We keep getting asked by laser and sensor labs for a small solid-state recirculating chiller: a box you carry to the bench, fill, connect to a cold head and set to a temperature, on the unit or over serial. No compressor, no refrigerant. Plan on 1,500 a year. It has to take at least 180 W out of water at room temperature, in rooms up to 35 °C, and hold any setting from 10 to 40 °C. Give the head at least 2 litres a minute, but never more than 1.5 bar, even if someone blocks the hose. Coolant is distilled water or 20% inhibited glycol, and most heads are aluminium, so mind what the water touches.

One person carries it in one hand: under 10 kg empty, and whatever they lift it by must take three times the weight. Over everything that sticks out it has to stay within 320 mm front to back, 250 wide and 430 high. It stands with its back to a wall and its sides free, so nothing used daily goes at the back. I want 0.3 litres in reserve at least, topped up without opening the case. Users must be able to clean the dust out every month without tools. A spill or a leaking joint mustn't reach anything at mains voltage, and the unit has to protect itself if it runs dry or overheats. Mains is 100 to 240 V through a C14 inlet, 700 W at most. Serial is a DE-9 socket. The customers' hoses end in quarter-inch thumb-latch plugs.

We're a sheet-metal and assembly shop. Our press brake can't fold a deep U-shaped wrap, and special tooling is made outside, so keep it for pieces that really need it.

# The design

**What the brief asks in watts, bar and newtons**

The hard case is 180 W from water at room temperature, with the air at 35 °C. The lift case is 3 × 10 kg × 9.81 = 294 N, taken as 300 N. The pressure case is a blocked hose. The wall behind the unit and the free sides settle where air, hoses and cords can go.

**Heat: the core and its air**

1. **Eight Peltier modules.** A 40 mm module at 9 V pumps an estimated 31 W. Pump heat and leakage take about 20 W. Six modules leave 6 × 31 − 20 = 166 W, too little; eight leave 228 W. Reversing the current heats the water, which gives the upper settings.

2. **A two-sided core, standing upright.** Four modules sit on each face of one water-cooled plate, with a heat sink outside each four. At 58 mm pitch, which leaves room for clamping screws, eight in a column on one face would need 464 mm, more than the 430 mm height limit. The sandwich needs a 244 mm sink.

3. **Air from side to side.** Front to back would blow at the wall. Air enters the service side, passes 100 mm of fins and leaves opposite. The sinks shed pumped heat plus electric power, an estimated 590 W. At an estimated 165 m³/h the air warms by 590 / (0.046 × 1.1 × 1005) = 12 K.

4. **One 127 mm fan, downstream.** Because it sucks, it can also draw air through the power supply, by a hood on the duct wall, and past the control board, by slots in the deck. A blowing fan would push its air into these bays, and each would then need an outlet of its own. The price is that this side air enters by floor slots and needs a filter of its own, 92 × 64 × 4 mm, in a tray under the floor.

5. **Screws from sink to sink.** Ten M4 screws clamp the stack without touching the cold plate. Six at 0.8 N m give about 1,000 N each (torque / 0.2d) and the four end ones, at 0.4 N m, 500 N. That is 8,000 N on four modules of 1,600 mm², or 1.25 MPa at most, since the foam takes a share. Spring washers keep the force as the stack grows. Foam, squeezed from 6 to 4 mm round the modules, keeps damp air out.

**Water: plate, pump and tank**

6. **A brazed aluminium plate.** Copper would conduct better, but it would corrode the customers' aluminium heads through the shared water. A screwed lid would need room for a gasket and screws in the 4 to 7 mm between channel and edge. The 8 × 7 mm channel climbs in 18 crosswise passes, so bubbles travel up and out. At 2 L/min the water moves at 0.6 m/s there, and at 1.4 m/s in the narrowest hose stem, 5.5 mm.

7. **A centrifugal pump with 7 m head.** Blocked, it stops at 0.69 bar. A gear pump would climb past 1.5 bar and need a relief valve.

8. **The tank high, the pump low.** The tank floor stands 99 mm above the pump's body, so the pump is flooded. The tank hangs under the case top, its neck passes through, and a squeezed foam ring round the neck keeps spills outside. A float switch signals a low level to the control board, which shuts off the modules.

**Keeping water from mains**

9. **Separate bays.** The duct stands between a front bay with the power supply and a rear bay with tank, pump and hoses. The control board lies above the duct. Mains inlet and switch go on the service side too, since the back stands at a wall, so they share the rear bay with the water. They sit above the couplings, and a folded guard covers their terminals above, behind and below. Three 8 mm floor holes let leaks out.

10. **36 V inside.** Two strings of four 1.5 ohm modules draw 36 / 6 = 6 A each at start: 432 W, or 468 W with fan and pump, from a 550 W supply. Three thermal cut-outs in series, at 70 °C on the plate and 90 °C on each sink, break a run signal to the control board, which must then stop the modules whatever its software does.

**A case to carry and to clean**

11. **1.5 mm 5052 aluminium sheet.** There is about 0.6 m² of it, 2.4 kg. The same in 1 mm steel is 4.7 kg and would bring the unit to about 11 kg.

12. **A cover in two pieces.** The brake can't fold the whole wrap, so one piece makes the top and service side, and the far side is a screwed panel. That panel also opens the fan for service.

13. **A grille that stands by itself.** It holds the filter and has two raked tongues in slots of the shelf below, and one thumb screw above. With the screw out it stays put until it is leaned out and drawn off. Four screws would mean a tool and loose parts.

14. **A moulded handle.** Glass-filled nylon, with two M5 screws from below, 118 mm apart. A folded sheet strap would be hard on the hand at 10 kg.

**Making, at 1,500 a year**

- Sheet pieces: laser-cut, folded, with clinched nuts and studs, so that screws go in from outside. Cover, far side, rear panel and grille are powder coated.
- Bezel (ABS), handle, tank, tank lid and cap: injection moulded. These five have shapes that earn a tool; walls are drafted and bosses cored.
- Cold plate and sink bases: sawn 6061 bar, milled, brazed, aged, then skimmed flat for the modules.
- Fin packs: folded 0.4 mm brazing sheet.
- Foam, overlay and labels: die-cut.
- Port blocks: sawn acetal bar, drilled and tapped.
- Plate lid: laser-cut and drilled 6061; spigots: turned 6061.
- Control and key boards: FR4, etched and populated.
- Bought: modules, fan, pump, supply, display, filters, couplings, hoses, inlet, switch, sensors.

**Assembly**

1. Braze, skim and leak-test the plate; stack and tighten the core; pot its leads.
2. Fit the float switch, weld on the tank lid, lag the tank.
3. Put feet, filter tray and pump on the base, then rear duct wall, core, front wall with supply and hood, deck, board and fan.
4. Fit the front with display and keys, then slide on the cover.
5. Fit ports, inlet, switch, serial socket and tank; join the hoses.
6. Fill, run and look for leaks with the far side and rear open.
7. Close the panels; fit grille, floor filter and cap.

**Check against the brief**

- 180 W at room temperature: to be tested; estimate 228 W.
- 10 to 40 °C, rooms to 35 °C: to be tested.
- 2 L/min: to be tested.
- 1.5 bar: to be tested with the tank filled to the brim, where there is no air cushion. Filled to the neck's foot, pump 0.69, water column 0.03 and about 0.2 from warming the sealed air give 0.92 bar. A brim-full tank that passes the limit calls for a relief valve in the cap.
- Water, glycol, aluminium heads: met; the loop's metals are aluminium and stainless steel.
- Under 10 kg empty: met, 8.9 kg.
- Three times the weight: to be tested. The weak place is the top sheet: 150 N × 40 mm on about 100 mm of width gives 160 MPa, near its yield of about 190. Should the sheet stay bent, a stiffening plate has to go under the handle's screws.
- 320 × 250 × 430 mm: met, 289 × 219 × 394 over earth nut, couplings and handle.
- Back to the wall: met for daily use; only an outside earth post is there.
- 0.3 L reserve: not shown yet; the estimate is 0.33 L. The tank holds about 0.45 L (66.2 × 44.2 × 157.5 mm, less corners and float), and the float trips with about 0.12 L still in it, which leaves 0.45 − 0.12 = 0.33 L. A tank of 0.33 L would leave only 0.21 L. The trip level is an estimate and has to be measured; the 0.03 L to spare is 10 mm of level. If it trips more than 10 mm above the estimated level, the float must sit lower on its stem. Filling from outside: met.
- Dust without tools: met. The grille's filter comes out by one thumb screw, and the side air's filter slides out to the front by its tab. Without that one, dust would settle in the supply and on the board, behind screwed panels. The feet are 19.5 mm high, as on 9.5 mm feet its tray would lie on the bench and get no air. The filter slows the side air, so the supply's and board's temperatures have to be measured with it in.
- Water kept from mains: to be tested with the guard in place.
- Dry-run and heat protection: to be tested, above all that the pump stops too when the level is low.
- 100 to 240 V, 700 W: met; at an assumed 88% efficiency the supply's full 550 W takes 625 W.
- C14, DE-9, quarter-inch plugs: met. The setting goes in by four keys or the serial socket.
- Brake limit: met by the split cover.
- Special tooling: met, kept to five moulds, nests for welding the tank, cutting dies and the fins' folding tool.

Two more trade-offs stand. The cover carries tank and ports, so taking it off means draining. And the foam under one long edge of each sink is squeezed over only 2 mm, to leave room for the module leads; the damp seal there needs testing.

design.py (build123d, millimetres) builds the pieces and their assembly, and ends with product, the parts list, where each made piece names the folder of its shop programs. Its other words: bodies: what moves as one, the first standing still; joins: how the copies of a body hold; joints: a tree, each at 0 in the pose drawn; after: joints that move first; holds_by: the pair that keeps a setting, or hand, or load; order: each copy with the way it comes from, and how far; show: about six seconds of the product at work; comes_out: pulls right out; in_place: wound, tied or threaded where it sits; yearly: how many are made in a year; spec: the ratings, loads, sizes and flows of such a product; turn: leaves its place by turning; harnesses: wires and cables with their ends, holds and runs, cut to length; fills: oil, gas, sand, potting or vacuum in a vessel, not drawn. Part 1 of 3:

FILE: design.py
"""Portable thermoelectric recirculating chiller, estimated 228 W. The bezel faces -x, the service side -y."""
from functools import cache
from math import cos, degrees, radians, sin, tan

from build123d import *


REAR, FAR, UP = Vector(1, 0, 0), Vector(0, 1, 0), Vector(0, 0, 1)
FRONT, NEAR, DOWN = -REAR, -FAR, -UP
ON, UNDER = (Align.CENTER, Align.CENTER, Align.MIN), (Align.CENTER, Align.CENTER, Align.MAX)
CUT, BOTH = Mode.SUBTRACT, (-1, 1)

# Sheet work
T, BEND_R, RELIEF, PLAY, CASE_PLAY = 1.5, 1.5, 4, 0.2, 0.3
FLANGE, TAB_W, SCREW_IN = 18, 26, 10
M3_HOLE, M4_HOLE, M5_HOLE, CSK_D = 3.6, 4.8, 5.8, 6.3  # countersink to ISO 15065
M3_CLINCH, M4_CLINCH = 4.2, 5.4

# Case
DEPTH, HALF, BOTTOM, TOP = 260, 100, 18, 353
SLOPE, SLOPE_X, KNEE_Z = radians(40), 67, 288
LIP, SILL_Z = 19, 41
SEAM_Z, SEAM_SCREW_Z = 334, 341  # the brake can't fold so deep a U, so the far side is a screwed panel
INNER, BASE_Z, FLOOR, CEILING = HALF - T - CASE_PLAY, BOTTOM + T, BOTTOM + 2 * T, TOP - T
CHASSIS_TOP = CEILING - CASE_PLAY
DRAINS, DRAIN_D = [(184, 12), (243, 12), (213, 50)], 8
FOOT_D, FOOT_WEB = 22, 3
TRIM_HOLES, TRIM_D = [(18, 210), (18, 220.5)], 3
REAR_SCREW_Y, REAR_SCREW_Z = 68, 32
FILM_T = 0.2

# Bezel and control panel
NOSE, BOW_R, BEZEL_WALL, BEZEL_R, DRAFT = 17, 550, 3, 4, 1
PANEL_DROP, PANEL_W, PANEL_H, PANEL_R, RECESS = 49, 154, 78, 14, 1
LCD_V, VIEW_W, VIEW_H = 15, 81, 18
KEY_V, KEY_PITCH, KEY_W = -22, 32, 14
BADGE_Y, BADGE_Z, BADGE_R, BADGE_DEEP = (-94, 37), (54, 79), 22, 0.6
KEYPAD, KEYPAD_T, KEY_PLUG = (120, 64), 1, (36, -9.5)  # key board and pane are each this thick
LCD_HOLES = [(54 * i, 14.5 * j) for i in BOTH for j in BOTH]  # 20 x 2 character module
LCD_POST, POST, PCB_T = 8, 8, 1.6
PANEL = Plane((SLOPE_X - PANEL_DROP * cos(SLOPE), 0, TOP - PANEL_DROP * sin(SLOPE)), NEAR, (-sin(SLOPE), 0, cos(SLOPE)))
FRAME_SLOPE = PANEL.offset((KNEE_Z - TOP) * cos(SLOPE) + SLOPE_X * sin(SLOPE))
KEYS = [(KEY_PITCH * (k - 1.5), KEY_V) for k in range(4)]
KEYPAD_SEAT, SEAT_WALL = PANEL.offset(-RECESS - 2 * KEYPAD_T), BEZEL_WALL - RECESS
PANEL_OPENINGS = [((0, LCD_V), 96, 28), (KEY_PLUG, 36, 13)]  # for the display and the keys' plug

# Air inlet
CORE_X, DUCT_HALF, OPENING_Z = 102, 67, (46, 292.5)
GRILLE_HALF, GRILLE_TOP, GRILLE_DEEP = 66, 291, 14
SLOT_L, SLOT_W, SLOT_PITCH, SLOT_COLUMNS, SLOT_ROWS, SLOT_Z = 55.5, 5, 7.95, 62, 29, 169.5
EAR_W, THUMB_Z, JOGGLE_Z = 18, 306.5, (293, 299)
TONGUE_X, TONGUE_Y, TONGUE_W, TONGUE_L, TONGUE_RAKE, TONGUE_SLOT = 35, -87, 24, 15, radians(30), 4
GRILLE_LEAN, GRILLE_PIVOT = 17, (CORE_X, -98, 39)
GRILLE_WAY = UP.rotate(Axis.X, degrees(TONGUE_RAKE) + GRILLE_LEAN)
FILTER_W, FILTER_H, FILTER_T, PLEAT = 126, 211, 9, 4
FLOOR_Y, FLOOR_FILTER, TRAY_L, TRAY_Z = 22, (92, 64, 4), 100, 10  # the side air's filter, in a tray under the floor slots

# Duct and thermal core
SHELF_Z, DECK_Z, SHELF_Y, FAN_Y = 48, 292, -98, 57
CORE_Y, CORE_Z = -34, (SHELF_Z + DECK_Z) / 2
PLATE_T, LID_T, SKIM, PLATE_H, PLATE_Y, SEAT_END = 9.5, 2.5, 0.5, 220, (-27, 73), 50
CHANNEL_W, CHANNEL_DEEP, CHANNEL_PITCH, PASSES, TURN_Y, PORT_Y = 8, 7, 12, 18, 11, 62
MODULE, MODULE_T, MODULE_PITCH, LEAD_Z = 40, 4, 58, 16
SINK_W, SINK_H, SINK_T = 100, DECK_Z - SHELF_Z, 8
FIN_T, FIN_PITCH, FIN_H, FIN_COUNT = 0.4, 2.7, 48, 18
TIE_Y, TIE_HOLE, TIE_CLEAR, TIE_WASHER, MOUNT_Y, TAP_DEEP, DRILL_DEEP = 33, 4.5, 7, 1.3, 15, 9, 12
SENSOR_Z, CUT_OUT_Z, LEAD_SLOT_Z, FOAM_RIM, GASKET_T, PLUG_T = 96, 82, 58, 6, 6, 12
WELL_L, PROBE_SEAL, SENSOR_NOTCH = 14, 0.8, (CUT_OUT_Z - 7, SENSOR_Z + 7)
FAN, FAN_T, FAN_BORE, FAN_HOLES, FAN_FLANGE, FAN_SEAL_T = 127, 38, 122, 113.3, 7, 3
LEAD_SLOT = (SEAT_END - 2, PLATE_Y[1] + FOAM_RIM), (LEAD_SLOT_Z - 3, LEAD_SLOT_Z + 3)
COLD_HALF = (PLATE_T + LID_T) / 2
PORT_Z = CHANNEL_PITCH * (PASSES - 1) / 2
MODULE_ROWS = [MODULE_PITCH * (k - 1.5) for k in range(4)]
TIE_ROWS = [MODULE_PITCH * (k - 2) for k in range(5)]
WALL_X = {s: CORE_X + s * (DUCT_HALF + T) for s in BOTH}
CORE = Plane((CORE_X, CORE_Y, CORE_Z), FAR, REAR).location

# Handle and cap
HANDLE_X, HANDLE_H, HANDLE_FOOT, HANDLE_CROWN, HANDLE_GAP, HANDLE_BAR = 139, 41, (26, 132), (22, 112), 91, 10
HANDLE_SCREW_Y = 59
CAP_X, CAP_Y, CAP_Z, CAP_D, CAP_H, FLUTES, FLUTE_H = 213, 62.4, 356, 42, 33, 8, 13
TANK_BOSSES = [(23 * i, 20 * j) for i in BOTH for j in BOTH]

# Liquid loop
NECK_D, NECK_PITCH, NECK_THREAD, LINER_T, SQUEEZE = 36, 3, 12, 2, 0.4
TANK_L, TANK_W, TANK_H, TANK_R, WALL, TANK_TOP = 74, 52, 160, 9, 2.5, 340.5
NECK_SEAL_T = 12
BORE, STEM_D, BARB_D, BARB_L, BARB_CONE, COLLAR_D, COLLAR_H = 6, 8.5, 9.6, 18, 6, 12, 4
HOSE_BORE, HOSE_D, HOSE_R, CLAMP_IN, LAG_T = 8, 12, 30, 6, 6
SLIP = BARB_L + 2  # the suction hose slips this far up its stem to pass over the pump's barb
PUMP_X, PUMP_Y, PUMP_H, PUMP_REACH, MOUNT_H = 213, 50, 50, 24, 10
PUMP_HOLES = [(30, 0), (-15, 26), (-15, -26)]
FLOAT_AT, FLOAT_SEAL, FLOAT_STEM = (-16, 6), 1.6, 15
COUPLING_X, COUPLING_Z, BLOCK_SCREW, LATCH_TRAVEL = (200, 235), 52.5, 10.5, 2
BLOCK, BLOCK_L, PIPE_D, PIPE_PITCH, PIPE_L = 30, 26, 13.16, 1.337, 8.5  # ISO 7-1 Rp 1/4, made up two turns past hand-tight
NECK_TOP = CAP_Z + CAP_H - WALL - LINER_T + SQUEEZE
TANK_Z, PUMP_Z, HOSE_Y = TANK_TOP - TANK_H, FLOOR + MOUNT_H, CORE_Y + PORT_Y
TANK_SPIGOTS = [(x - CAP_X, PUMP_Y - CAP_Y) for x in (PUMP_X, COUPLING_X[1])]

# Electric parts
BUS_VOLTS, MODULE_OHMS, MOTOR_AMPS, MAINS_AMPS = 36, 1.5, 1.5, 6.3
STRING_AMPS = BUS_VOLTS / (4 * MODULE_OHMS)  # each of two strings of four modules, at full drive with both faces equally warm
SWITCH_AT, SWITCH_BODY = (197, 105.5), (28, 33)
INLET_AT, INLET_BODY, INLET_SCREWS, INLET_FLANGE = (232, 105.5), (20, 28), 40, 3  # IEC 60320 C14
SERIAL_AT, JACK_SCREWS, JACK_D = (232, 168.5), 25, 2.85  # DE-9, 4-40 UNC
SWITCH_TABS = {"L in": (8, 9, -38), "N in": (-8, 9, -38), "L out": (8, -9, -38), "N out": (-8, -9, -38)}
INLET_TABS = {"L": (-4, 9, -48), "N": (4, 0, -48), "PE": (-4, -9, -48)}
SUPPLY_SIZE, SUPPLY_Y, SUPPLY_HOLES, HOOD_H = (90, 190, 30), -27, (76, 176), 126
HOOD_Y = SUPPLY_Y + SUPPLY_SIZE[0] / 2 + 1, FAN_Y
GUARD_END, GUARD_Y, GUARD_Z = 255, (-74, -12), (78, 154)
BOARD, BOARD_AT = (96, 150), (118, -10)
BOARD_HOLES = [(43 * i, y) for i in BOTH for y in (-70, -8, 70)]
LUG_T, STAR_T = 0.8, 0.8
GROMMET_BORE, GROMMET_WALL, TIE_MOUNT_H = 10, 2, 3.5


def seats(way, points):
    """Places on a face that looks this way."""
    return [Plane(tuple(p), z_dir=way).location for p in points]


def side(x, z):
    """A place on the service side, upright."""
    return Plane((x, -HALF, z), REAR, NEAR).location


def behind(places, grip=2 * T):
    """The places of the nuts behind these screws."""
    return [p * Pos(0, 0, -grip) * Rot(180, 0, 0) for p in places]


def on_side(s, *points):
    return seats(FAR * s, [(x, HALF * s, z) for x, z in points])


def on_both_sides(*points):
    return on_side(-1, *points) + on_side(1, *points)


def of_side(s, places):
    return [p for p in places if p.position.Y * s > 0]


# Screws that show
FRAME_SCREWS, DECK_SCREWS, PANEL_SCREWS = on_both_sides((48, 317), (14, 138)), on_both_sides((139.5, 317)), on_both_sides((248, 317), (248, 77))
SEAM_SCREWS = on_side(1, *((x, SEAM_SCREW_Z) for x in (95, 139.5, 248)))
TOP_SCREWS = seats(UP, [(78, 0, TOP), (251, 0, TOP)])
REAR_SCREWS = seats(REAR, [(DEPTH, REAR_SCREW_Y * s, REAR_SCREW_Z) for s in BOTH])
LIP_SCREWS = seats(DOWN, [(x, 89 * s, BOTTOM) for s in BOTH for x in (12, 117, 222)])
COVER_SCREWS, SIDE_SCREWS = of_side(-1, FRAME_SCREWS + DECK_SCREWS) + SEAM_SCREWS[:2] + TOP_SCREWS[:1], of_side(1, FRAME_SCREWS + DECK_SCREWS)
DECK_NUTS, PANEL_NUTS = DECK_SCREWS + SEAM_SCREWS[:2], PANEL_SCREWS + SEAM_SCREWS[2:] + TOP_SCREWS[1:]
TANK_SCREWS = seats(UP, [(CAP_X + x, CAP_Y + y, TOP) for x, y in TANK_BOSSES])
COUPLINGS = [side(x, COUPLING_Z) for x in COUPLING_X]
BLOCK_HOLES = [(BLOCK_SCREW * s, -BLOCK_SCREW * s) for s in BOTH]
BLOCK_SCREWS = [p * Pos(hole) for p in COUPLINGS for hole in BLOCK_HOLES]
SWITCH, INLET, SERIAL, THUMB = side(*SWITCH_AT), side(*INLET_AT), side(*SERIAL_AT), side(CORE_X, THUMB_Z)
INLET_SEATS = [INLET * Pos(0, s * INLET_SCREWS / 2) for s in BOTH]
JACK_SEATS = [SERIAL * Pos(0, s * JACK_SCREWS / 2) for s in BOTH]
EARTH_POST, = seats(REAR, [(DEPTH, 0, REAR_SCREW_Z)])
FEET = seats(DOWN, [(x, 67 * s, BASE_Z) for x in (15, DEPTH - 15) for s in BOTH])
TRAY_STUDS = seats(DOWN, [(CORE_X + 32 * i, FLOOR_Y + 42 * j, BASE_Z) for i in BOTH for j in BOTH])  # flush inside, where the rear wall slides in

# Screws, posts and grommets inside
FLANGE_X = {s: WALL_X[s] - s * SCREW_IN for s in BOTH}
LOW_TABS, HIGH_TABS, FAN_TABS = (-70, 5), (-70, 0), (CORE_Z - 90, CORE_Z + 80)
FLOOR_SCREWS = {s: seats(DOWN, [(FLANGE_X[s], y, BASE_Z) for y in LOW_TABS]) for s in BOTH}
SHELF_SCREWS = {s: seats(REAR * s, [(WALL_X[s], y, SHELF_Z - SCREW_IN) for y in LOW_TABS]) for s in BOTH}
ROOF_SCREWS = {s: seats(UP, [(FLANGE_X[s], y, DECK_Z + T) for y in HIGH_TABS]) for s in BOTH}
SHROUD_SCREWS = {s: seats(FAR, [(FLANGE_X[s], FAN_Y + T, z) for z in FAN_TABS]) for s in BOTH}
WALL_SCREWS = {s: FLOOR_SCREWS[s] + ROOF_SCREWS[s] + SHROUD_SCREWS[s] for s in BOTH}
TOE_SCREWS = seats(DOWN, [(SCREW_IN, 40 * s, BASE_Z) for s in BOTH])
SINKS = [CORE * Rot(0, turn, 0) * Pos(0, 0, COLD_HALF + MODULE_T) for turn in (180, 0)]
CORE_SCREWS = {s: seats(UP * s, [(p * Pos(MOUNT_Y, s * (SINK_H / 2 + T), SINK_T / 2)).position for p in SINKS]) for s in BOTH}
TIE_SEATS = [p * Pos(-TIE_Y, z, SINK_T) for p in SINKS for z in TIE_ROWS]
CORE_EDGES = [CORE * Pos(PLATE_Y[1], 0, -LID_T / 2), *(p * Pos(s * SINK_W / 2, 0, SINK_T / 2) for s, p in zip(BOTH, SINKS))]  # of plate, front sink and rear sink
WATER_PORT, SINK_PORT = seats(FAR, [p.position + UP * SENSOR_Z for p in CORE_EDGES[:2]])
CUT_OUTS = seats(FAR, [p.position + UP * CUT_OUT_Z for p in CORE_EDGES])
SHROUD = Plane((CORE_X, FAN_Y, CORE_Z), FRONT, FAR).location
FAN_SCREWS = behind([SHROUD * p for p in GridLocations(FAN_HOLES, FAN_HOLES, 2, 2)], 0)
SUPPLY = Plane((WALL_X[-1], SUPPLY_Y, CORE_Z), NEAR, FRONT).location
HOOD_STUDS = seats(FRONT, [(WALL_X[-1], (sum(HOOD_Y) - RELIEF) / 2, CORE_Z + s * (HOOD_H / 2 + SCREW_IN)) for s in BOTH])
FRONT_STUDS = [SUPPLY * p for p in GridLocations(*SUPPLY_HOLES, 2, 2)] + HOOD_STUDS
GUARD_STUDS = seats(REAR, [(WALL_X[1], GUARD_Y[1] + SCREW_IN, sum(GUARD_Z) / 2 + 11 * s) for s in BOTH])
EARTH_STUDS = seats(REAR, [(WALL_X[1], y, z) for y, z in ((-58, 130), (-30, 118))])
PUMP_MOUNTS = [Pos(PUMP_X, PUMP_Y, FLOOR) * Pos(hole) for hole in PUMP_HOLES]
HANDLE_SCREWS = seats(DOWN, [(HANDLE_X, HANDLE_SCREW_Y * s, CEILING) for s in BOTH])
BOARD_POSTS = [Pos(*BOARD_AT, DECK_Z) * Pos(hole) for hole in BOARD_HOLES]
LCD_POSTS = behind([FRAME_SLOPE.location * Pos(u, LCD_V + v) for u, v in LCD_HOLES], 0)
BEZEL_SCREWS = seats(REAR, [(0, 60 * s, z) for s in BOTH for z in (50, 268)])
LCD, FLOAT = FRAME_SLOPE.location * Pos(0, LCD_V, -LCD_POST), Pos(CAP_X, CAP_Y, TANK_Z) * Pos(FLOAT_AT)
TOP_POST = TOP_SCREWS[0] * Pos(0, 0, -T - CASE_PLAY - POST)
EARTH_NUTS = [*(p * Pos(0, 0, LUG_T) for p in EARTH_STUDS), EARTH_POST]
MAINS_GROMMETS = {s: seats(REAR * s, [(WALL_X[s], SUPPLY_Y, 35)])[0] for s in BOTH}
DECK_GROMMETS = seats(UP, [(x, y, DECK_Z + T) for x, y in ((58, 78), (50, 44), (50, 24))])
GUARD_GROMMET, = seats(UP, [(184, -42, GUARD_Z[0] + T)])
HOSE_GROMMETS = seats(REAR, [(WALL_X[1], HOSE_Y, CORE_Z + s * PORT_Z) for s in BOTH])

# Cable ties: on bridges in the front wall, on stuck mounts on the rear wall
BRIDGES = {name: Plane(at, along, way).location for name, at, along, way in (
    ("bus", (WALL_X[-1], 35, 280), FAR, FRONT), ("strings", (WALL_X[-1] + T, 44, 260), UP, REAR), ("sensors", (WALL_X[-1] + T, 24, 270), UP, REAR))}
TIE_MOUNTS = {name: Plane((WALL_X[1], y, z), along, REAR).location for name, y, z, along in (
    ("top", -52, 265, DOWN), ("middle", -15, 200, UP), ("side", 28, 148, NEAR), ("low", 46, 102, UP), ("bay", -42, 60, DOWN))}

# Hose runs, from barb to barb
SPIGOT_X, BARB_Y = CORE_X + COLD_HALF + SKIM + COLLAR_H, 2 * T - HALF + BLOCK_L + COLLAR_H
SUCTION_RUN = [(PUMP_X, PUMP_Y, TANK_Z - LAG_T - SLIP), (PUMP_X, PUMP_Y, PUMP_Z + PUMP_H)]
PUMP_RUN = [(PUMP_X - PUMP_REACH, HOSE_Y, CORE_Z - PORT_Z), (SPIGOT_X, HOSE_Y, CORE_Z - PORT_Z)]
OUTLET_RUN = [(SPIGOT_X, HOSE_Y, CORE_Z + PORT_Z), *((COUPLING_X[0], y, z) for y, z in ((HOSE_Y, CORE_Z + PORT_Z), (4, 200), (4, COUPLING_Z), (BARB_Y, COUPLING_Z)))]
RETURN_RUN = [(COUPLING_X[1], y, z) for y, z in ((BARB_Y, COUPLING_Z), (-10, COUPLING_Z), (PUMP_Y, 135), (PUMP_Y, TANK_Z - LAG_T))]
PAST_CLAMP, TO_WALL = CLAMP_IN + 3.5, WALL_X[1] - SPIGOT_X
CLAMPS = [Plane(a, z_dir=Vector(b) - Vector(a)).location * Pos(0, 0, CLAMP_IN)
          for run in (SUCTION_RUN, PUMP_RUN, OUTLET_RUN, RETURN_RUN) for a, b in (run[:2], run[:-3:-1])]


# ---------------------------------------------------------------- features
def bent(section, middle_line, width, thickness=T, radius=BEND_R):
    """Adds a strip of sheet, bent along its middle line."""
    with BuildSketch(section) as strip:
        with BuildLine():
            FilletPolyline(middle_line, radius=radius + thickness / 2)
        trace(line_width=thickness)
    extrude(strip.sketch, width / 2, both=True)


def flange(corner, out, up, width, height=FLANGE):
    """Folds a flange between two reliefs; corner is the middle of its outer edge."""
    section = Plane(tuple(corner), out, out.cross(up))
    with Locations(section.location * Pos(0, T / 2)):
        Box(2 * RELIEF, T, width + 2 * RELIEF, mode=CUT)
    bent(section, [(-RELIEF, T / 2), (-T / 2, T / 2), (-T / 2, height)], width)


def block(x, y, z, mode=Mode.ADD):
    """A box between limits."""
    with Locations((min(x), min(y), min(z))):
        Box(*(abs(b - a) for a, b in (x, y, z)), align=Align.MIN, mode=mode)


def holes(places, d, depth=3 * T):
    with Locations(*places):
        Hole(d / 2, depth)


def countersinks(places):
    with Locations(*places):
        CounterSinkHole(M3_HOLE / 2, CSK_D / 2, 2 * T, 90)


def tapped_m4(places):
    holes(places, 4, TAP_DEEP)
    holes(places, 3.3, DRILL_DEEP)


def turned(*outline):
    """A round body from its half section (r, z)."""
    with BuildPart() as body:
        with BuildSketch(Plane.XZ):
            Polygon(*outline, align=None)
        revolve()
    return body.part


def ring(outside, bore, z0, z1):
    return turned((bore / 2, z0), (outside / 2, z0), (outside / 2, z1), (bore / 2, z1))


def barb(length=BARB_L, ramp=0):
    """The solid stem for a hose of 8 mm bore; over a ramp the hose can be drawn back."""
    root = length - BARB_CONE
    return turned((0, 0), (STEM_D / 2, 0), (STEM_D / 2, root - ramp), (BARB_D / 2, root), (HOSE_BORE / 2, length), (0, length))


# ---------------------------------------------------------------- case
@cache
def case_room(margin=1):
    """All that lies behind the cover's front edge."""
    brow = KNEE_Z + SLOPE_X * tan(SLOPE)
    with BuildPart() as room:
        with BuildSketch(Plane.XZ):
            Polygon((0, -margin), (DEPTH, -margin), (DEPTH, TOP + margin), (SLOPE_X, TOP + margin), (SLOPE_X, brow), (0, KNEE_Z), align=None)
        extrude(amount=HALF + margin, both=True)
    return room.part


@cache
def cover_shell():
    y, low, high = HALF - T / 2, BOTTOM + T / 2, TOP - T / 2
    with BuildPart() as shell:
        bent(Plane.YZ.offset(DEPTH / 2), [(LIP - HALF, low), (-y, low), (-y, high), (y, high), (y, low), (HALF - LIP, low)], DEPTH)
        add(case_room(), mode=Mode.INTERSECT)
        block((CORE_X - DUCT_HALF, CORE_X + DUCT_HALF), (-HALF, T - HALF), OPENING_Z, CUT)
        block((CORE_X - EAR_W / 2 - 1, CORE_X + EAR_W / 2 + 1), (-HALF, T - HALF), (OPENING_Z[1], JOGGLE_Z[1] + 0.5), CUT)
        for s in BOTH:  # the returns end in bend reliefs
            flange((CORE_X + s * DUCT_HALF, -HALF, sum(OPENING_Z) / 2), FRONT * s, FAR, OPENING_Z[1] - OPENING_Z[0] - 2 * RELIEF, GRILLE_DEEP)
        with BuildSketch(Plane(side(0, 0))):
            for at, (w, h), r in ((SWITCH_AT, SWITCH_BODY, 0.4), (INLET_AT, INLET_BODY, 3), (SERIAL_AT, (11, 18), 2.5)):
                with Locations(at):
                    RectangleRounded(w + 2 * PLAY, h + 2 * PLAY, r)
            with Locations(*TRIM_HOLES):
                Circle(TRIM_D / 2)
        extrude(amount=-T, mode=CUT)
        with BuildSketch(Plane((CORE_X, HALF, CORE_Z), REAR, NEAR)):  # air outlet
            with GridLocations(SLOT_COLUMNS, SLOT_PITCH, 2, 16):
                SlotOverall(SLOT_L, SLOT_W)
        extrude(amount=T, mode=CUT)
        countersinks(FRAME_SCREWS + DECK_SCREWS + PANEL_SCREWS + SEAM_SCREWS + TOP_SCREWS + TANK_SCREWS + BLOCK_SCREWS)
        holes([*LIP_SCREWS, THUMB], M4_HOLE)
        holes(HANDLE_SCREWS, M5_HOLE)
        holes(INLET_SEATS, M3_CLINCH)
        holes(JACK_SEATS, 3.2)
        holes(COUPLINGS, 15)
        holes([(CAP_X, CAP_Y, TOP)], CAP_D + 1)
    return shell.part


def make_cover():
    return split(cover_shell(), Plane.XY.offset(SEAM_Z), Keep.TOP) + split(cover_shell(), Plane.XZ, Keep.TOP)


def make_cover_side():  # goes on squarely over the fan seal, and comes off for service
    return split(split(cover_shell(), Plane.XZ, Keep.BOTTOM), Plane.XY.offset(SEAM_Z - CASE_PLAY), Keep.BOTTOM)


def make_base():
    length = DEPTH - T
    with BuildPart() as base:
        block((0, length), (-INNER, INNER), (BASE_Z, FLOOR))
        flange((length, 0, BASE_Z), REAR, UP, 2 * (INNER - RELIEF), SILL_Z - BASE_Z)
        for s in BOTH:
            flange((length / 2, s * INNER, BASE_Z), FAR * s, UP, length - 2 * RELIEF, 12)
        with BuildSketch(Plane((CORE_X, FLOOR_Y, BASE_Z))):  # air for supply and board, under the shelf, which screens it
            with GridLocations(SLOT_PITCH, 0, 11, 1):
                SlotOverall(SLOT_L, SLOT_W, rotation=90)
        extrude(amount=T, mode=CUT)
        holes(LIP_SCREWS + FEET, M4_CLINCH)
        holes(REAR_SCREWS, M3_CLINCH)
        holes(FLOOR_SCREWS[-1] + FLOOR_SCREWS[1] + TOE_SCREWS + PUMP_MOUNTS, M4_HOLE)
        holes([EARTH_POST, *TRAY_STUDS], 4)
        holes([(x, y, FLOOR) for x, y in DRAINS], DRAIN_D)
    return base.part


def make_filter_tray():  # holds its filter below the heads of floor and toe screws, so that it slides out to the front
    wide, low, high = FLOOR_FILTER[1] / 2 + BEND_R + T / 2, TRAY_Z + T / 2, BOTTOM + T / 2
    with BuildPart() as tray:
        bent(Plane.YZ.offset(CORE_X), [(FLOOR_Y + y, z) for y, z in ((-48, high), (-wide, high), (-wide, low), (wide, low), (wide, high), (48, high))], TRAY_L)
        flange((CORE_X + TRAY_L / 2, FLOOR_Y, TRAY_Z), REAR, UP, 50, 6.5)  # the filter's stop
        block((CORE_X - 42, CORE_X + 42), (FLOOR_Y - 28, FLOOR_Y + 28), (TRAY_Z, TRAY_Z + T), CUT)
        holes(TRAY_STUDS, M4_HOLE)
    return tray.part


def make_rear_panel():
    low, high = SILL_Z + 2, CHASSIS_TOP - RELIEF
    with BuildPart() as panel:
        block((DEPTH - T, DEPTH), (-INNER, INNER), (FLOOR, CHASSIS_TOP))
        flange((DEPTH, 0, CHASSIS_TOP), UP, FRONT, 2 * (INNER - RELIEF))
        for s in BOTH:
            flange((DEPTH, s * INNER, (low + high) / 2), FAR * s, FRONT, high - low)
        for z in ((low, 70), (85, 190)):  # room for port block and sockets
            block((DEPTH - FLANGE, DEPTH - 9), (-HALF, 0), z, CUT)
        countersinks(REAR_SCREWS)
        holes(PANEL_NUTS, M3_CLINCH)
        holes([EARTH_POST], M4_HOLE)
    return panel.part


def make_front_frame():
    knee, ledge = KNEE_Z - T / 2 * tan(radians(45) - SLOPE / 2), CHASSIS_TOP - POST + T / 2
    with BuildPart() as frame:
        bent(Plane.XZ, [(T / 2, FLOOR), (T / 2, knee), (T / 2 + (ledge - knee) / tan(SLOPE), ledge), (SLOPE_X + FLANGE, ledge)], 2 * INNER)
        flange((0, 0, FLOOR), DOWN, REAR, 100, 17)
        for s in BOTH:
            flange((0, s * INNER, 120), FAR * s, REAR, 160, 21)
            flange(FRAME_SLOPE.from_local_coords((-s * INNER, 11)), FAR * s, -PANEL.z_dir, TAB_W, 16)
        with BuildSketch(FRAME_SLOPE):
            for at, w, h in PANEL_OPENINGS:
                with Locations(at):
                    RectangleRounded(w, h, 1)
        extrude(amount=-T, mode=CUT)
        holes([*FRAME_SCREWS, *LCD_POSTS, TOP_POST], M3_CLINCH)
        holes(TOE_SCREWS, M4_CLINCH)
        holes(BEZEL_SCREWS, 4)
    return frame.part


def duct_wall(s):
    x, y0 = WALL_X[s], GRILLE_DEEP - HALF + T
    with BuildPart() as wall:
        block((x, x - s * T), (y0, FAN_Y), (FLOOR, DECK_Z))
        flange((x, (y0 + FAN_Y) / 2, FLOOR), DOWN, FRONT * s, FAN_Y - y0)
        for y in HIGH_TABS:
            flange((x, y, DECK_Z), UP, FRONT * s, 20)
        for z in FAN_TABS:
            flange((x, FAN_Y, z), FAR, FRONT * s, 20)
        holes(WALL_SCREWS[s], M4_CLINCH)
        holes(SHELF_SCREWS[s], M4_HOLE)
        holes([MAINS_GROMMETS[s]], GROMMET_BORE + 2 * GROMMET_WALL)
    return wall.part


def make_front_wall():
    with BuildPart() as wall:
        add(duct_wall(-1))
        holes(FRONT_STUDS, 4)
        block((0, CORE_X), (HOOD_Y[0] + 2, HOOD_Y[1] - 8), [CORE_Z + s * (HOOD_H / 2 - 4) for s in BOTH], CUT)  # from the hood to the fan
        with Locations(*BRIDGES.values()), GridLocations(0, 6, 1, 2):
            Box(5, 2, T, align=UNDER, mode=CUT)
    return wall.part


def make_rear_wall():
    with BuildPart() as wall:
        add(duct_wall(1))
        holes(HOSE_GROMMETS, HOSE_D + 2 * GROMMET_WALL)
        holes(GUARD_STUDS + EARTH_STUDS, 4)
    return wall.part


def make_supply_hood():  # through it the fan draws air across the inside of the supply
    front, width, y = WALL_X[-1] - SUPPLY_SIZE[2], HOOD_Y[1] - HOOD_Y[0] - RELIEF, HOOD_STUDS[0].position.Y
    with BuildPart() as hood:
        block((front, front + T), HOOD_Y, [CORE_Z + s * HOOD_H / 2 for s in BOTH])
        flange((front, HOOD_Y[1], CORE_Z), FAR, REAR, HOOD_H - 2 * RELIEF, SUPPLY_SIZE[2] - CASE_PLAY)
        for s in BOTH:
            flange((front, y, CORE_Z + s * HOOD_H / 2), UP * s, REAR, width, SUPPLY_SIZE[2])
            flange((WALL_X[-1], y, CORE_Z + s * (HOOD_H / 2 - T)), REAR, UP * s, width, FLANGE + T)
        holes(HOOD_STUDS, M4_HOLE)
    return hood.part


def make_mains_guard():  # keeps drips and spray off the mains terminals and earth studs
    near, far, low, high = GUARD_Y[0], GUARD_Y[1] - T / 2, GUARD_Z[0] + T / 2, GUARD_Z[1] - T / 2
    start, middle = WALL_X[1] + CASE_PLAY, sum(GUARD_Z) / 2
    with BuildPart() as guard:
        bent(Plane.YZ.offset((start + GUARD_END) / 2), [(near, low), (far, low), (far, high), (near, high)], GUARD_END - start)
        flange((WALL_X[1], GUARD_Y[1] - T, middle), FRONT, FAR, 38, FLANGE + T)
        holes(GUARD_STUDS, M4_HOLE)
        holes([GUARD_GROMMET], GROMMET_BORE + 2 * GROMMET_WALL)
    return guard.part


def make_shelf():
    with BuildPart() as shelf:
        block((CORE_X - DUCT_HALF, CORE_X + DUCT_HALF), (SHELF_Y, FAN_Y - PLAY), (SHELF_Z - T, SHELF_Z))
        for s in BOTH:
            for y in LOW_TABS:
                flange((CORE_X + s * DUCT_HALF, y, SHELF_Z), REAR * s, DOWN, TAB_W)
            holes(SHELF_SCREWS[s], M4_CLINCH)
            with Locations((CORE_X + s * TONGUE_X, TONGUE_Y + T * tan(TONGUE_RAKE) + PLAY, SHELF_Z)):
                Box(TONGUE_W + 0.8, TONGUE_SLOT, T, align=UNDER, mode=CUT)
        holes(CORE_SCREWS[-1], M4_HOLE)
    return shelf.part


def make_deck():
    with BuildPart() as deck:
        block(WALL_X.values(), (-INNER, INNER), (DECK_Z, DECK_Z + T))
        for s in BOTH:
            flange((122, s * INNER, DECK_Z), FAR * s, UP, 70, max(p.position.Z for p in of_side(s, DECK_NUTS)) + 8 - DECK_Z)
        with BuildSketch(Plane((138, 36, DECK_Z))):  # the fan draws air past the board
            with GridLocations(SLOT_PITCH, 0, 6, 1):
                SlotOverall(24, SLOT_W, rotation=90)
        extrude(amount=T, mode=CUT)
        holes(ROOF_SCREWS[-1] + ROOF_SCREWS[1] + CORE_SCREWS[1], M4_HOLE)
        holes(DECK_NUTS + BOARD_POSTS, M3_CLINCH)
        holes([THUMB], M4_CLINCH)
        holes(DECK_GROMMETS, GROMMET_BORE + 2 * GROMMET_WALL)
    return deck.part


def make_fan_plate():
    with BuildPart() as plate:
        block(WALL_X.values(), (FAN_Y, FAN_Y + T), (SHELF_Z - T, DECK_Z - 0.5))
        holes([SHROUD], FAN_BORE)
        holes(FAN_SCREWS, M4_HOLE)
        holes(SHROUD_SCREWS[-1] + SHROUD_SCREWS[1], M4_HOLE)
    return plate.part


def tongue():
    """Raked, so that it cocks in its slot when the grille leans out, and pointed, so that it finds it."""
    z = SHELF_Z + T / 2
    with BuildPart() as strip:
        bent(Plane.YZ, [(TONGUE_Y - 2, z), (TONGUE_Y, z), (TONGUE_Y + TONGUE_L * sin(TONGUE_RAKE), z - TONGUE_L * cos(TONGUE_RAKE))], TONGUE_W)
        chamfer(strip.edges().filter_by(lambda e: e.length < 2).sort_by(Axis.Z)[:2], 3)
    return strip.part


def make_grille():
    low, y = SHELF_Z + RELIEF, T / 2 - HALF
    middle, height = (low + GRILLE_TOP) / 2, GRILLE_TOP - low
    with BuildPart() as grille:
        block((CORE_X - GRILLE_HALF, CORE_X + GRILLE_HALF), (-HALF, T - HALF), (SHELF_Z, GRILLE_TOP))
        flange((CORE_X, -HALF, SHELF_Z), DOWN, FAR, 2 * (GRILLE_HALF - RELIEF), HALF + TONGUE_Y - 2)
        for s in BOTH:
            flange((CORE_X + s * GRILLE_HALF, -HALF, middle), REAR * s, FAR, height, GRILLE_DEEP)
            flange((CORE_X + s * GRILLE_HALF, GRILLE_DEEP - HALF, middle), FAR, FRONT * s, height, 6.5)  # filter track
            add(Pos(CORE_X + s * TONGUE_X, 0) * tongue())
        bent(Plane.YZ.offset(CORE_X), [(y, GRILLE_TOP), (y, JOGGLE_Z[0]), (y - T, JOGGLE_Z[1]), (y - T, THUMB_Z)], EAR_W)
        with Locations(THUMB):
            Cylinder(EAR_W / 2, T, 180, align=(Align.CENTER, Align.MIN, Align.MIN))
        holes([THUMB], M4_HOLE)
        with BuildSketch(Plane(side(CORE_X, SLOT_Z))):
            with GridLocations(SLOT_COLUMNS, SLOT_PITCH, 2, SLOT_ROWS):
                SlotOverall(SLOT_L, SLOT_W)
        extrude(amount=-T, mode=CUT)
    return grille.part


# ---------------------------------------------------------------- mouldings
@cache
def bezel_body(inset):
    """The bowed front and its slope, solid."""
    with BuildPart() as body:
        with BuildSketch(Plane.YZ.offset(SLOPE_X)):
            with Locations((0, BOTTOM - 1 + inset)):
                Rectangle(2 * (HALF - inset) + 1, TOP, align=(Align.CENTER, Align.MIN))
        extrude(amount=-SLOPE_X - 2 * NOSE, taper=DRAFT)
        with Locations((BOW_R - NOSE, 0)):
            Cylinder(BOW_R - inset, 2 * TOP, align=ON, mode=Mode.INTERSECT)
        split(bisect_by=PANEL.offset(-inset), keep=Keep.BOTTOM)
        fillet(body.edges().filter_by(lambda e: e.center().X < SLOPE_X - 1), BEZEL_R - inset)
        add(case_room(), mode=CUT)
        with BuildSketch(PANEL):
            RectangleRounded(PANEL_W + 4, PANEL_H + 4, PANEL_R + 2)
        extrude(amount=-RECESS, taper=55, mode=CUT)
    return body.part


def rebate(floor, margin, depth):
    """The keypad's bed, or the pad behind it; its lower side lies back, so that it leaves the mould."""
    with BuildPart() as bed:
        for z, ramp, draft in ((0, 0, 0), (depth, 1.5 * depth, 0.6)):
            with BuildSketch(floor.offset(z)), Locations((0, -ramp / 2)):
                Rectangle(KEYPAD[0] + 2 * margin + draft, KEYPAD[1] + 2 * margin + ramp)
        loft(ruled=True)
    return bed.part


def badge_recess():
    with BuildPart() as recess:
        with BuildSketch(Plane.YZ) as outline, Locations((BADGE_Y[0], BADGE_Z[0])):
            Rectangle(BADGE_Y[1] - BADGE_Y[0], BADGE_Z[1] - BADGE_Z[0], align=Align.MIN)
            fillet(outline.vertices().sort_by(lambda v: v.X + v.Y)[-1], BADGE_R)
        extrude(amount=-NOSE - 1)
        with Locations((BOW_R - NOSE, 0)):
            Cylinder(BOW_R - BADGE_DEEP, TOP, align=ON, mode=CUT)
    return recess.part


def make_bezel():
    with BuildPart() as room:
        add(bezel_body(BEZEL_WALL))
        with Locations(*BEZEL_SCREWS):  # screw bosses
            add(turned((1.2, 0), (3.1, 0), (3.3, -NOSE), (1.05, -NOSE)), mode=CUT)
        add(rebate(KEYPAD_SEAT.offset(-SEAT_WALL), 2.5, SEAT_WALL), mode=CUT)
    with BuildPart() as bezel:
        add(bezel_body(0))
        add(room.part, mode=CUT)
        add(rebate(KEYPAD_SEAT, 2 * PLAY, 2 * KEYPAD_T), mode=CUT)
        with BuildSketch(KEYPAD_SEAT):
            for at, w, h in PANEL_OPENINGS:
                with Locations(at):
                    Rectangle(w, h)
        extrude(amount=-SEAT_WALL, mode=CUT)
        add(badge_recess(), mode=CUT)
    return bezel.part


def make_handle():
    foot, crown, gap, under = HANDLE_FOOT[1] / 2, HANDLE_CROWN[1] / 2, HANDLE_GAP / 2, HANDLE_H - HANDLE_BAR
    with BuildPart() as core:  # one leg's pocket and insert hole, and one groove under the bar
        for z, w, y0, y1 in ((0, 20, gap + 2, foot - 3), (under - 1, 17, gap + 2.6, crown), (under + 5, 16, gap + 2.8, crown - 4)):
            with BuildSketch(Plane((0, (y0 + y1) / 2, z))):
                Rectangle(w, y1 - y0)
        loft(ruled=True)
        with BuildSketch(Plane((0, HANDLE_SCREW_Y + 10, 0))):
            SlotCenterToCenter(20, 10, 90)
        extrude(amount=HANDLE_H, taper=-0.6, mode=CUT)
        with Locations((0, HANDLE_SCREW_Y)):
            Cylinder(3, 8, align=ON)
        for z, y, r in ((8, HANDLE_SCREW_Y, 2.8), (under - 3, HANDLE_SCREW_Y - 1.7, 0.8)):
            with BuildSketch(Plane((0, y, z))):
                Circle(r)
        loft()
        with BuildSketch(Plane((4.8, 0, under - 5))):
            RectangleRounded(7, HANDLE_GAP - 1.4, 1.5)
        extrude(amount=HANDLE_BAR + 2, taper=2)
    with BuildPart() as handle:
        with BuildSketch(Plane.YZ) as arch:
            Polygon((-foot, -1), (-gap, -1), (0.5 - gap, under), (gap - 0.5, under), (gap, -1), (foot, -1), (crown, HANDLE_H), (-crown, HANDLE_H), align=None)
            fillet(arch.vertices().group_by(Axis.Y)[1], 5)
            fillet(arch.vertices().group_by(Axis.Y)[-1], 13)
        extrude(amount=HANDLE_FOOT[0], both=True, taper=DRAFT)
        with BuildSketch(Plane.XZ):
            Polygon(*((s * w / 2, z) for s, w, z in ((-1, HANDLE_FOOT[0], 0), (1, HANDLE_FOOT[0], 0), (1, HANDLE_CROWN[0], HANDLE_H + 1), (-1, HANDLE_CROWN[0], HANDLE_H + 1))), align=None)
        extrude(amount=2 * foot, both=True, mode=Mode.INTERSECT)
        fillet(handle.edges().filter_by(lambda e: abs(e.center().X) > 1 and e.center().Z > 1), 3)
        Box(foot, 2 * foot - 1.4, 3 * HANDLE_H, mode=Mode.INTERSECT)  # lands for the gate
        with PolarLocations(0, 2):
            add(core.part, mode=CUT)
    return handle.part


@cache
def tank_body(inset):
    with BuildPart() as body:
        with BuildSketch(Plane.XY.offset(TANK_H)):
            RectangleRounded(TANK_L - 2 * inset, TANK_W - 2 * inset, TANK_R - inset)
        extrude(amount=inset - TANK_H, taper=DRAFT)
        fillet(body.edges().group_by(Axis.Z)[0], WALL + 1 - inset)
    return body.part


def make_tank():
    with BuildPart() as tank:
        add(tank_body(0))
        add(tank_body(WALL), mode=CUT)
        for place, length, ramp in zip(seats(DOWN, TANK_SPIGOTS), (BARB_L + SLIP, BARB_L), (2, 0)):
            with Locations(place):
                Cone(COLLAR_D / 2, STEM_D / 2, LAG_T, align=ON)
                add(Pos(0, 0, LAG_T) * barb(length, ramp))
                add(turned((0, -WALL), (BORE / 2 + 0.2, -WALL), (BORE / 2 - 0.25, LAG_T + length), (0, LAG_T + length)), mode=CUT)
        holes([FLOAT_AT], 8.4, WALL)
    return tank.part


def make_tank_lid():  # flat below, for the hot plate
    top, r, boss = NECK_TOP - TANK_TOP, NECK_D / 2, CEILING - TANK_TOP
    with BuildPart() as lid:
        with BuildSketch():
            RectangleRounded(TANK_L + 2, TANK_W + 2, TANK_R + 1)
        extrude(amount=WALL, taper=DRAFT)
        add(turned((0, WALL), (r + 0.4, WALL), (r, top - NECK_THREAD), (r, top), (0, top)))
        add(turned((0, 0), (r - WALL + 0.2, 0), (r - WALL - 0.5, top), (0, top)), mode=CUT)
        with Locations(*TANK_BOSSES):
            add(turned((1.1, WALL), (3.4, WALL), (3.2, boss), (1.2, boss)))
    return lid.part


def make_tank_jacket():  # wrapped round the tank, glued at its seam and to the pad, and cut back for the outlet hose's sleeve
    inset = TANK_H / 2 * tan(radians(DRAFT))
    x, y = TANK_L / 2 - inset + LAG_T / 2, TANK_W / 2 - inset + LAG_T / 2
    with BuildPart() as jacket:
        bent(Plane.XY.offset(TANK_H / 2), [(-x, LAG_T / 2 + PLAY - y), (-x, y), (x, y), (x, -y), (-x - LAG_T / 2, -y)], TANK_H, LAG_T, TANK_R - inset)
        block((-TANK_L, 0), (-TANK_W, LAG_T + 2 - y), (240 - TANK_Z, 286 - TANK_Z), CUT)
    return jacket.part


def make_tank_pad():  # tight on the spigots' roots
    with BuildPart() as pad:
        add(card(TANK_L + LAG_T, TANK_W + LAG_T, TANK_R, LAG_T))
        holes(TANK_SPIGOTS, STEM_D + 1, LAG_T)
        holes([FLOAT_AT], 15, LAG_T)
    return pad.part


def make_neck_seal():  # hugs the neck and is squeezed against the cover, so that spills stay outside
    return ring(TANK_W, NECK_D, 0, NECK_SEAL_T)


def make_cap():
    r, neck, roof = CAP_D / 2, NECK_D / 2, CAP_H - WALL
    step = roof - LINER_T - NECK_THREAD
    with BuildPart() as cap:
        add(turned((neck + 0.9, 0), (r, 0), (r - 0.4, CAP_H), (0, CAP_H), (0, roof), (neck, roof), (neck, step), (neck + 0.6, step - 1)))
        fillet(cap.edges().sort_by(Axis.Z)[-1], 1)
        with BuildSketch(Plane.XY.offset(CAP_H)):
            with PolarLocations(r + 1.5, FLUTES):
                Rectangle(6, 12)
        extrude(amount=-FLUTE_H, taper=DRAFT, mode=CUT)
    return cap.part


# ---------------------------------------------------------------- thermal core
LID_PORTS, BRAZE_HOLE = [Pos(PORT_Y, s * PORT_Z, LID_T + SKIM) for s in BOTH], STEM_D + 0.1
PLATE_TAPS = seats(REAR, [(PLATE_Y[1], z, PLATE_T / 2) for z in (SENSOR_Z, CUT_OUT_Z)])


def plate_blank(thickness):
    block(PLATE_Y, (-PLATE_H / 2, PLATE_H / 2), (0, thickness))
    holes([(TIE_Y, z) for z in TIE_ROWS[1:-1]], TIE_CLEAR, thickness)


def make_cold_plate():
    rows = [CHANNEL_PITCH * k - PORT_Z for k in range(PASSES)]
    turns = [PORT_Y, *(TURN_Y * (-1) ** k for k in range(1, PASSES)), PORT_Y]
    with BuildPart() as plate:
        plate_blank(PLATE_T)
        with BuildSketch(Plane.XY.offset(PLATE_T)):
            with BuildLine():
                for z, start, end in zip(rows, turns, turns[1:]):
                    run = Line((start, z), (end, z))
                    if z < PORT_Z:
                        TangentArc((end, z), (end, z + CHANNEL_PITCH), tangent=run % 1)
            trace(line_width=CHANNEL_W)
            with Locations(*((PORT_Y, s * PORT_Z) for s in BOTH)):
                Circle(CHANNEL_W / 2)
            with Locations((PORT_Y - WELL_L / 2, (PORT_Z + SENSOR_Z) / 2)):  # the outlet widens round the water probe
                RectangleRounded(WELL_L + CHANNEL_W, PORT_Z - SENSOR_Z + CHANNEL_W, CHANNEL_W / 2)
        extrude(amount=CHANNEL_DEEP, dir=DOWN, mode=CUT)
        tapped_m4(PLATE_TAPS)
    return plate.part


def lid_blank():
    with BuildPart() as blank:
        plate_blank(LID_T + SKIM)
    return blank.part


def make_plate_lid():
    with BuildPart() as lid:
        add(lid_blank())
        holes(LID_PORTS, BRAZE_HOLE)
        block((PLATE_Y[0], SEAT_END), (-PLATE_H, PLATE_H), (LID_T, LID_T + SKIM), CUT)
    return lid.part


def make_spigot():
    with BuildPart() as spigot:
        Cylinder(STEM_D / 2, LID_T + SKIM, align=UNDER)
        Cylinder(COLLAR_D / 2, COLLAR_H, align=ON)
        with Locations((0, 0, COLLAR_H)):
            add(barb())
        Hole(BORE / 2)
    return spigot.part


SINK_TAPS = [*(seats(FAR * s, [(MOUNT_Y, s * SINK_H / 2, SINK_T / 2)])[0] for s in BOTH),
             *(seats(REAR * s, [(s * SINK_W / 2, z, SINK_T / 2)])[0] for s, z in ((-1, SENSOR_Z), (-1, CUT_OUT_Z), (1, CUT_OUT_Z)))]


def make_sink_base():
    with BuildPart() as base:
        Box(SINK_W, SINK_H, SINK_T, align=ON)
        holes([(-TIE_Y, z) for z in TIE_ROWS], TIE_HOLE, SINK_T)
        holes([(TIE_Y, z) for z in TIE_ROWS], 4, SINK_T)
        tapped_m4(SINK_TAPS)
    return base.part


def make_fin_pack():
    with BuildPart() as pack:
        with BuildSketch(Plane.YZ):
            Rectangle((FIN_COUNT - 1) * FIN_PITCH + FIN_T, FIN_H, align=ON[1:])
            with Locations(*((FIN_PITCH * (k + 1 - FIN_COUNT / 2), FIN_T * (k % 2)) for k in range(FIN_COUNT - 1))):
                Rectangle(FIN_PITCH - FIN_T, FIN_H - FIN_T, align=ON[1:], mode=CUT)
        extrude(amount=SINK_W / 2, both=True)
    return pack.part


def foam_blank(thickness):
    block((-SINK_W / 2, PLATE_Y[1] + FOAM_RIM), (-SINK_H / 2, SINK_H / 2), (0, thickness))
    holes([(s * TIE_Y, z) for s in BOTH for z in TIE_ROWS], 6, thickness)


def make_plate_collar():
    with BuildPart() as collar:
        foam_blank(2 * COLD_HALF)
        block(PLATE_Y, (-PLATE_H / 2, PLATE_H / 2), (0, 2 * COLD_HALF), CUT)
        block((0, SINK_W), SENSOR_NOTCH, (0, 2 * COLD_HALF), CUT)
    return collar.part

def make_front_gasket():
    reach = MODULE_ROWS[-1] + MODULE / 2
    with BuildPart() as gasket:
        foam_blank(GASKET_T)
        with Locations(*((0, z) for z in MODULE_ROWS)):
            Box(MODULE, MODULE, GASKET_T, align=ON, mode=CUT)
            block((0, TIE_Y), (-LEAD_Z - 1.5, LEAD_Z + 1.5), (0, GASKET_T), CUT)
        block((MODULE / 2 + 4, SEAT_END - 2), (-reach, reach), (0, GASKET_T), CUT)  # room for the leads
        block(*LEAD_SLOT, (0, GASKET_T), CUT)
    return gasket.part


def make_rear_gasket():
    with BuildPart() as gasket:
        add(make_front_gasket())
        holes([(PORT_Y, s * PORT_Z) for s in BOTH], COLLAR_D - 0.5, GASKET_T)
    return gasket.part


def make_lead_seal():  # potted round the modules' leads, to keep damp air out of the core
    with BuildPart() as seal:
        block((SEAT_END, LEAD_SLOT[0][1]), LEAD_SLOT[1], (SKIM, GASKET_T))
    return seal.part


def make_sensor_seal():  # potted round the heads of probe and cut-out
    with BuildPart() as seal:
        block((PLATE_Y[1], PLATE_Y[1] + FOAM_RIM), SENSOR_NOTCH, (-COLD_HALF, COLD_HALF))
        with Locations(*(CORE.inverse() * p for p in (WATER_PORT, CUT_OUTS[0]))):
            add(hexagon(8, FOAM_RIM), mode=CUT)
    return seal.part


def make_lane_plug():  # keeps the air out of the screws' lanes
    with BuildPart() as plug:
        Box(20, PLUG_T, FIN_H, align=ON)
    return plug.part


def make_fan_seal():  # keeps spent air out of the case
    with BuildPart() as seal:
        add(card(FAN, FAN, 6, FAN_SEAL_T))
        Hole(FAN_BORE / 2 - 1)
    return seal.part


def make_floor_seal():  # round the floor slots; drawn as the filter squeezes it
    w, h, t = FLOOR_FILTER
    with BuildPart() as seal:
        Box(w, h, BASE_Z - TRAY_Z - T - t, align=ON)
        Box(w - 7, h - 8, BASE_Z - TRAY_Z - T - t, align=ON, mode=CUT)
    return seal.part


def make_port_block():
    with BuildPart() as port:
        Box(BLOCK, BLOCK, BLOCK_L, align=UNDER)
        Hole(PIPE_D / 2)
        holes(BLOCK_HOLES, 3, TAP_DEEP)
        with Locations(*BLOCK_HOLES):
            CounterSinkHole(1.25, M3_HOLE / 2, DRILL_DEEP, 90)
    return port.part


# ---------------------------------------------------------------- flat pieces
def card(w, h, r, thickness, screws=()):
    with BuildPart() as flat:
        with BuildSketch():
            RectangleRounded(w, h, r)
        extrude(amount=thickness)
        if screws:
            holes(screws, 3.2)
    return flat.part


def make_overlay():  # flexes over the pane's holes onto the keys
    with BuildPart() as overlay:
        add(card(PANEL_W, PANEL_H, PANEL_R, FILM_T))
        with Locations((0, LCD_V)):
            add(card(VIEW_W, VIEW_H, 1, FILM_T), mode=CUT)
    return overlay.part


def make_pane():  # the display's window and the keys' spacer in one; it lies on the key board
    with BuildPart() as pane:
        add(card(*KEYPAD, 2, KEYPAD_T))
        with Locations(*KEYS):
            add(card(KEY_W, KEY_W, 3, KEYPAD_T), mode=CUT)
    return pane.part


KEYPAD_WINDOW = VIEW_W + 4, VIEW_H + 4


def make_key_board():
    with BuildPart() as board:
        add(card(*KEYPAD, 2, KEYPAD_T))
        with Locations((0, LCD_V)):
            add(card(*KEYPAD_WINDOW, 2, KEYPAD_T), mode=CUT)
    return board.part


def make_control_board():
    return card(*BOARD, 2, PCB_T, BOARD_HOLES)


def make_cap_liner():
    return ring(NECK_D + 0.6, 0, 0, LINER_T)


def make_rear_label():
    with BuildPart() as label:
        with BuildSketch():
            with Locations((0, 175)):
                RectangleRounded(188, 323, 6)
            with Locations(*((y, REAR_SCREW_Z - 20) for y in (-REAR_SCREW_Y, 0, REAR_SCREW_Y))):
                SlotCenterToCenter(20, 14, 90, mode=CUT)
        extrude(amount=FILM_T)
    return label.part


def make_flow_label():
    return card(51, 15, 0.5, FILM_T)


def make_class_label():
    return card(14, 16, 2, FILM_T)


def make_seal_label():
    return ring(14, 7, 0, FILM_T)


def make_warning_label():
    with BuildPart() as label:
        with BuildSketch() as triangle:
            RegularPolygon(8.5, 3, rotation=90)
            fillet(triangle.vertices(), 0.5)
        extrude(amount=FILM_T)
    return label.part


# ---------------------------------------------------------------- bought units
def make_filter():
    half, pleats = FILTER_W / 2 - 3, (FILTER_W - 6) // PLEAT
    wave = [(k * PLEAT / 2 - half, 1 + (FILTER_T - 2) * (k % 2)) for k in range(2 * pleats + 1)]
    with BuildPart() as mesh:
        Box(FILTER_W, FILTER_H, FILTER_T, align=ON)
        Box(2 * half, FILTER_H - 6, FILTER_T, align=ON, mode=CUT)
        with BuildSketch(Plane.XZ):
            Polygon(*wave, *((x, z + 1) for x, z in wave[::-1]), align=None)
        extrude(amount=FILTER_H / 2, both=True)
    return mesh.part


def make_floor_filter():
    w, h, t = FLOOR_FILTER
    with BuildPart() as mesh:
        Box(w, h, t, align=ON)
        Box(w - 8, h - 8, t, align=ON, mode=CUT)
        with Locations((0, 0, t / 2)):
            Box(w - 8, h - 8, 1)
        block((-112, 1 - w / 2), (-10, 10), (0, 1.5))  # pull tab, to the front of the case
    return mesh.part


def make_module():  # hot face up; clamped in thermal grease at 1.1 MPa by the tie screws, the inner six at 0.8 N m and the end four at 0.4
    return card(MODULE, MODULE, 0.5, MODULE_T)


def make_fan():
    with BuildPart() as fan:
        with Locations((0, 0, 0), (0, 0, FAN_T - FAN_FLANGE)):
            add(card(FAN, FAN, 6, FAN_FLANGE))
        Cylinder(FAN / 2 - 0.5, FAN_T, align=ON)
        Hole(FAN_BORE / 2)
        holes(GridLocations(FAN_HOLES, FAN_HOLES, 2, 2), 4.3, FAN_T)
        with Locations((0, 0, FAN_T)):
            Cylinder(26, 4, align=UNDER)
            Cylinder(20, FAN_T - 8, align=UNDER)
            with PolarLocations(43, 4, 45):
                Box(38, 5, 3, align=UNDER)
    return fan.part


def make_fan_rotor():
    with BuildPart() as rotor:
        with Locations((0, 0, 17)), PolarLocations(40, 7):
            Box(44, 36, 1.5, rotation=(42, 0, 0))
        Cylinder(FAN_BORE / 2 - 1.5, FAN_T, align=ON, mode=Mode.INTERSECT)
        add(ring(52, 0, 3, FAN_T - 5))
        add(ring(40.2, 0, 7.9, FAN_T), mode=CUT)
    return rotor.part
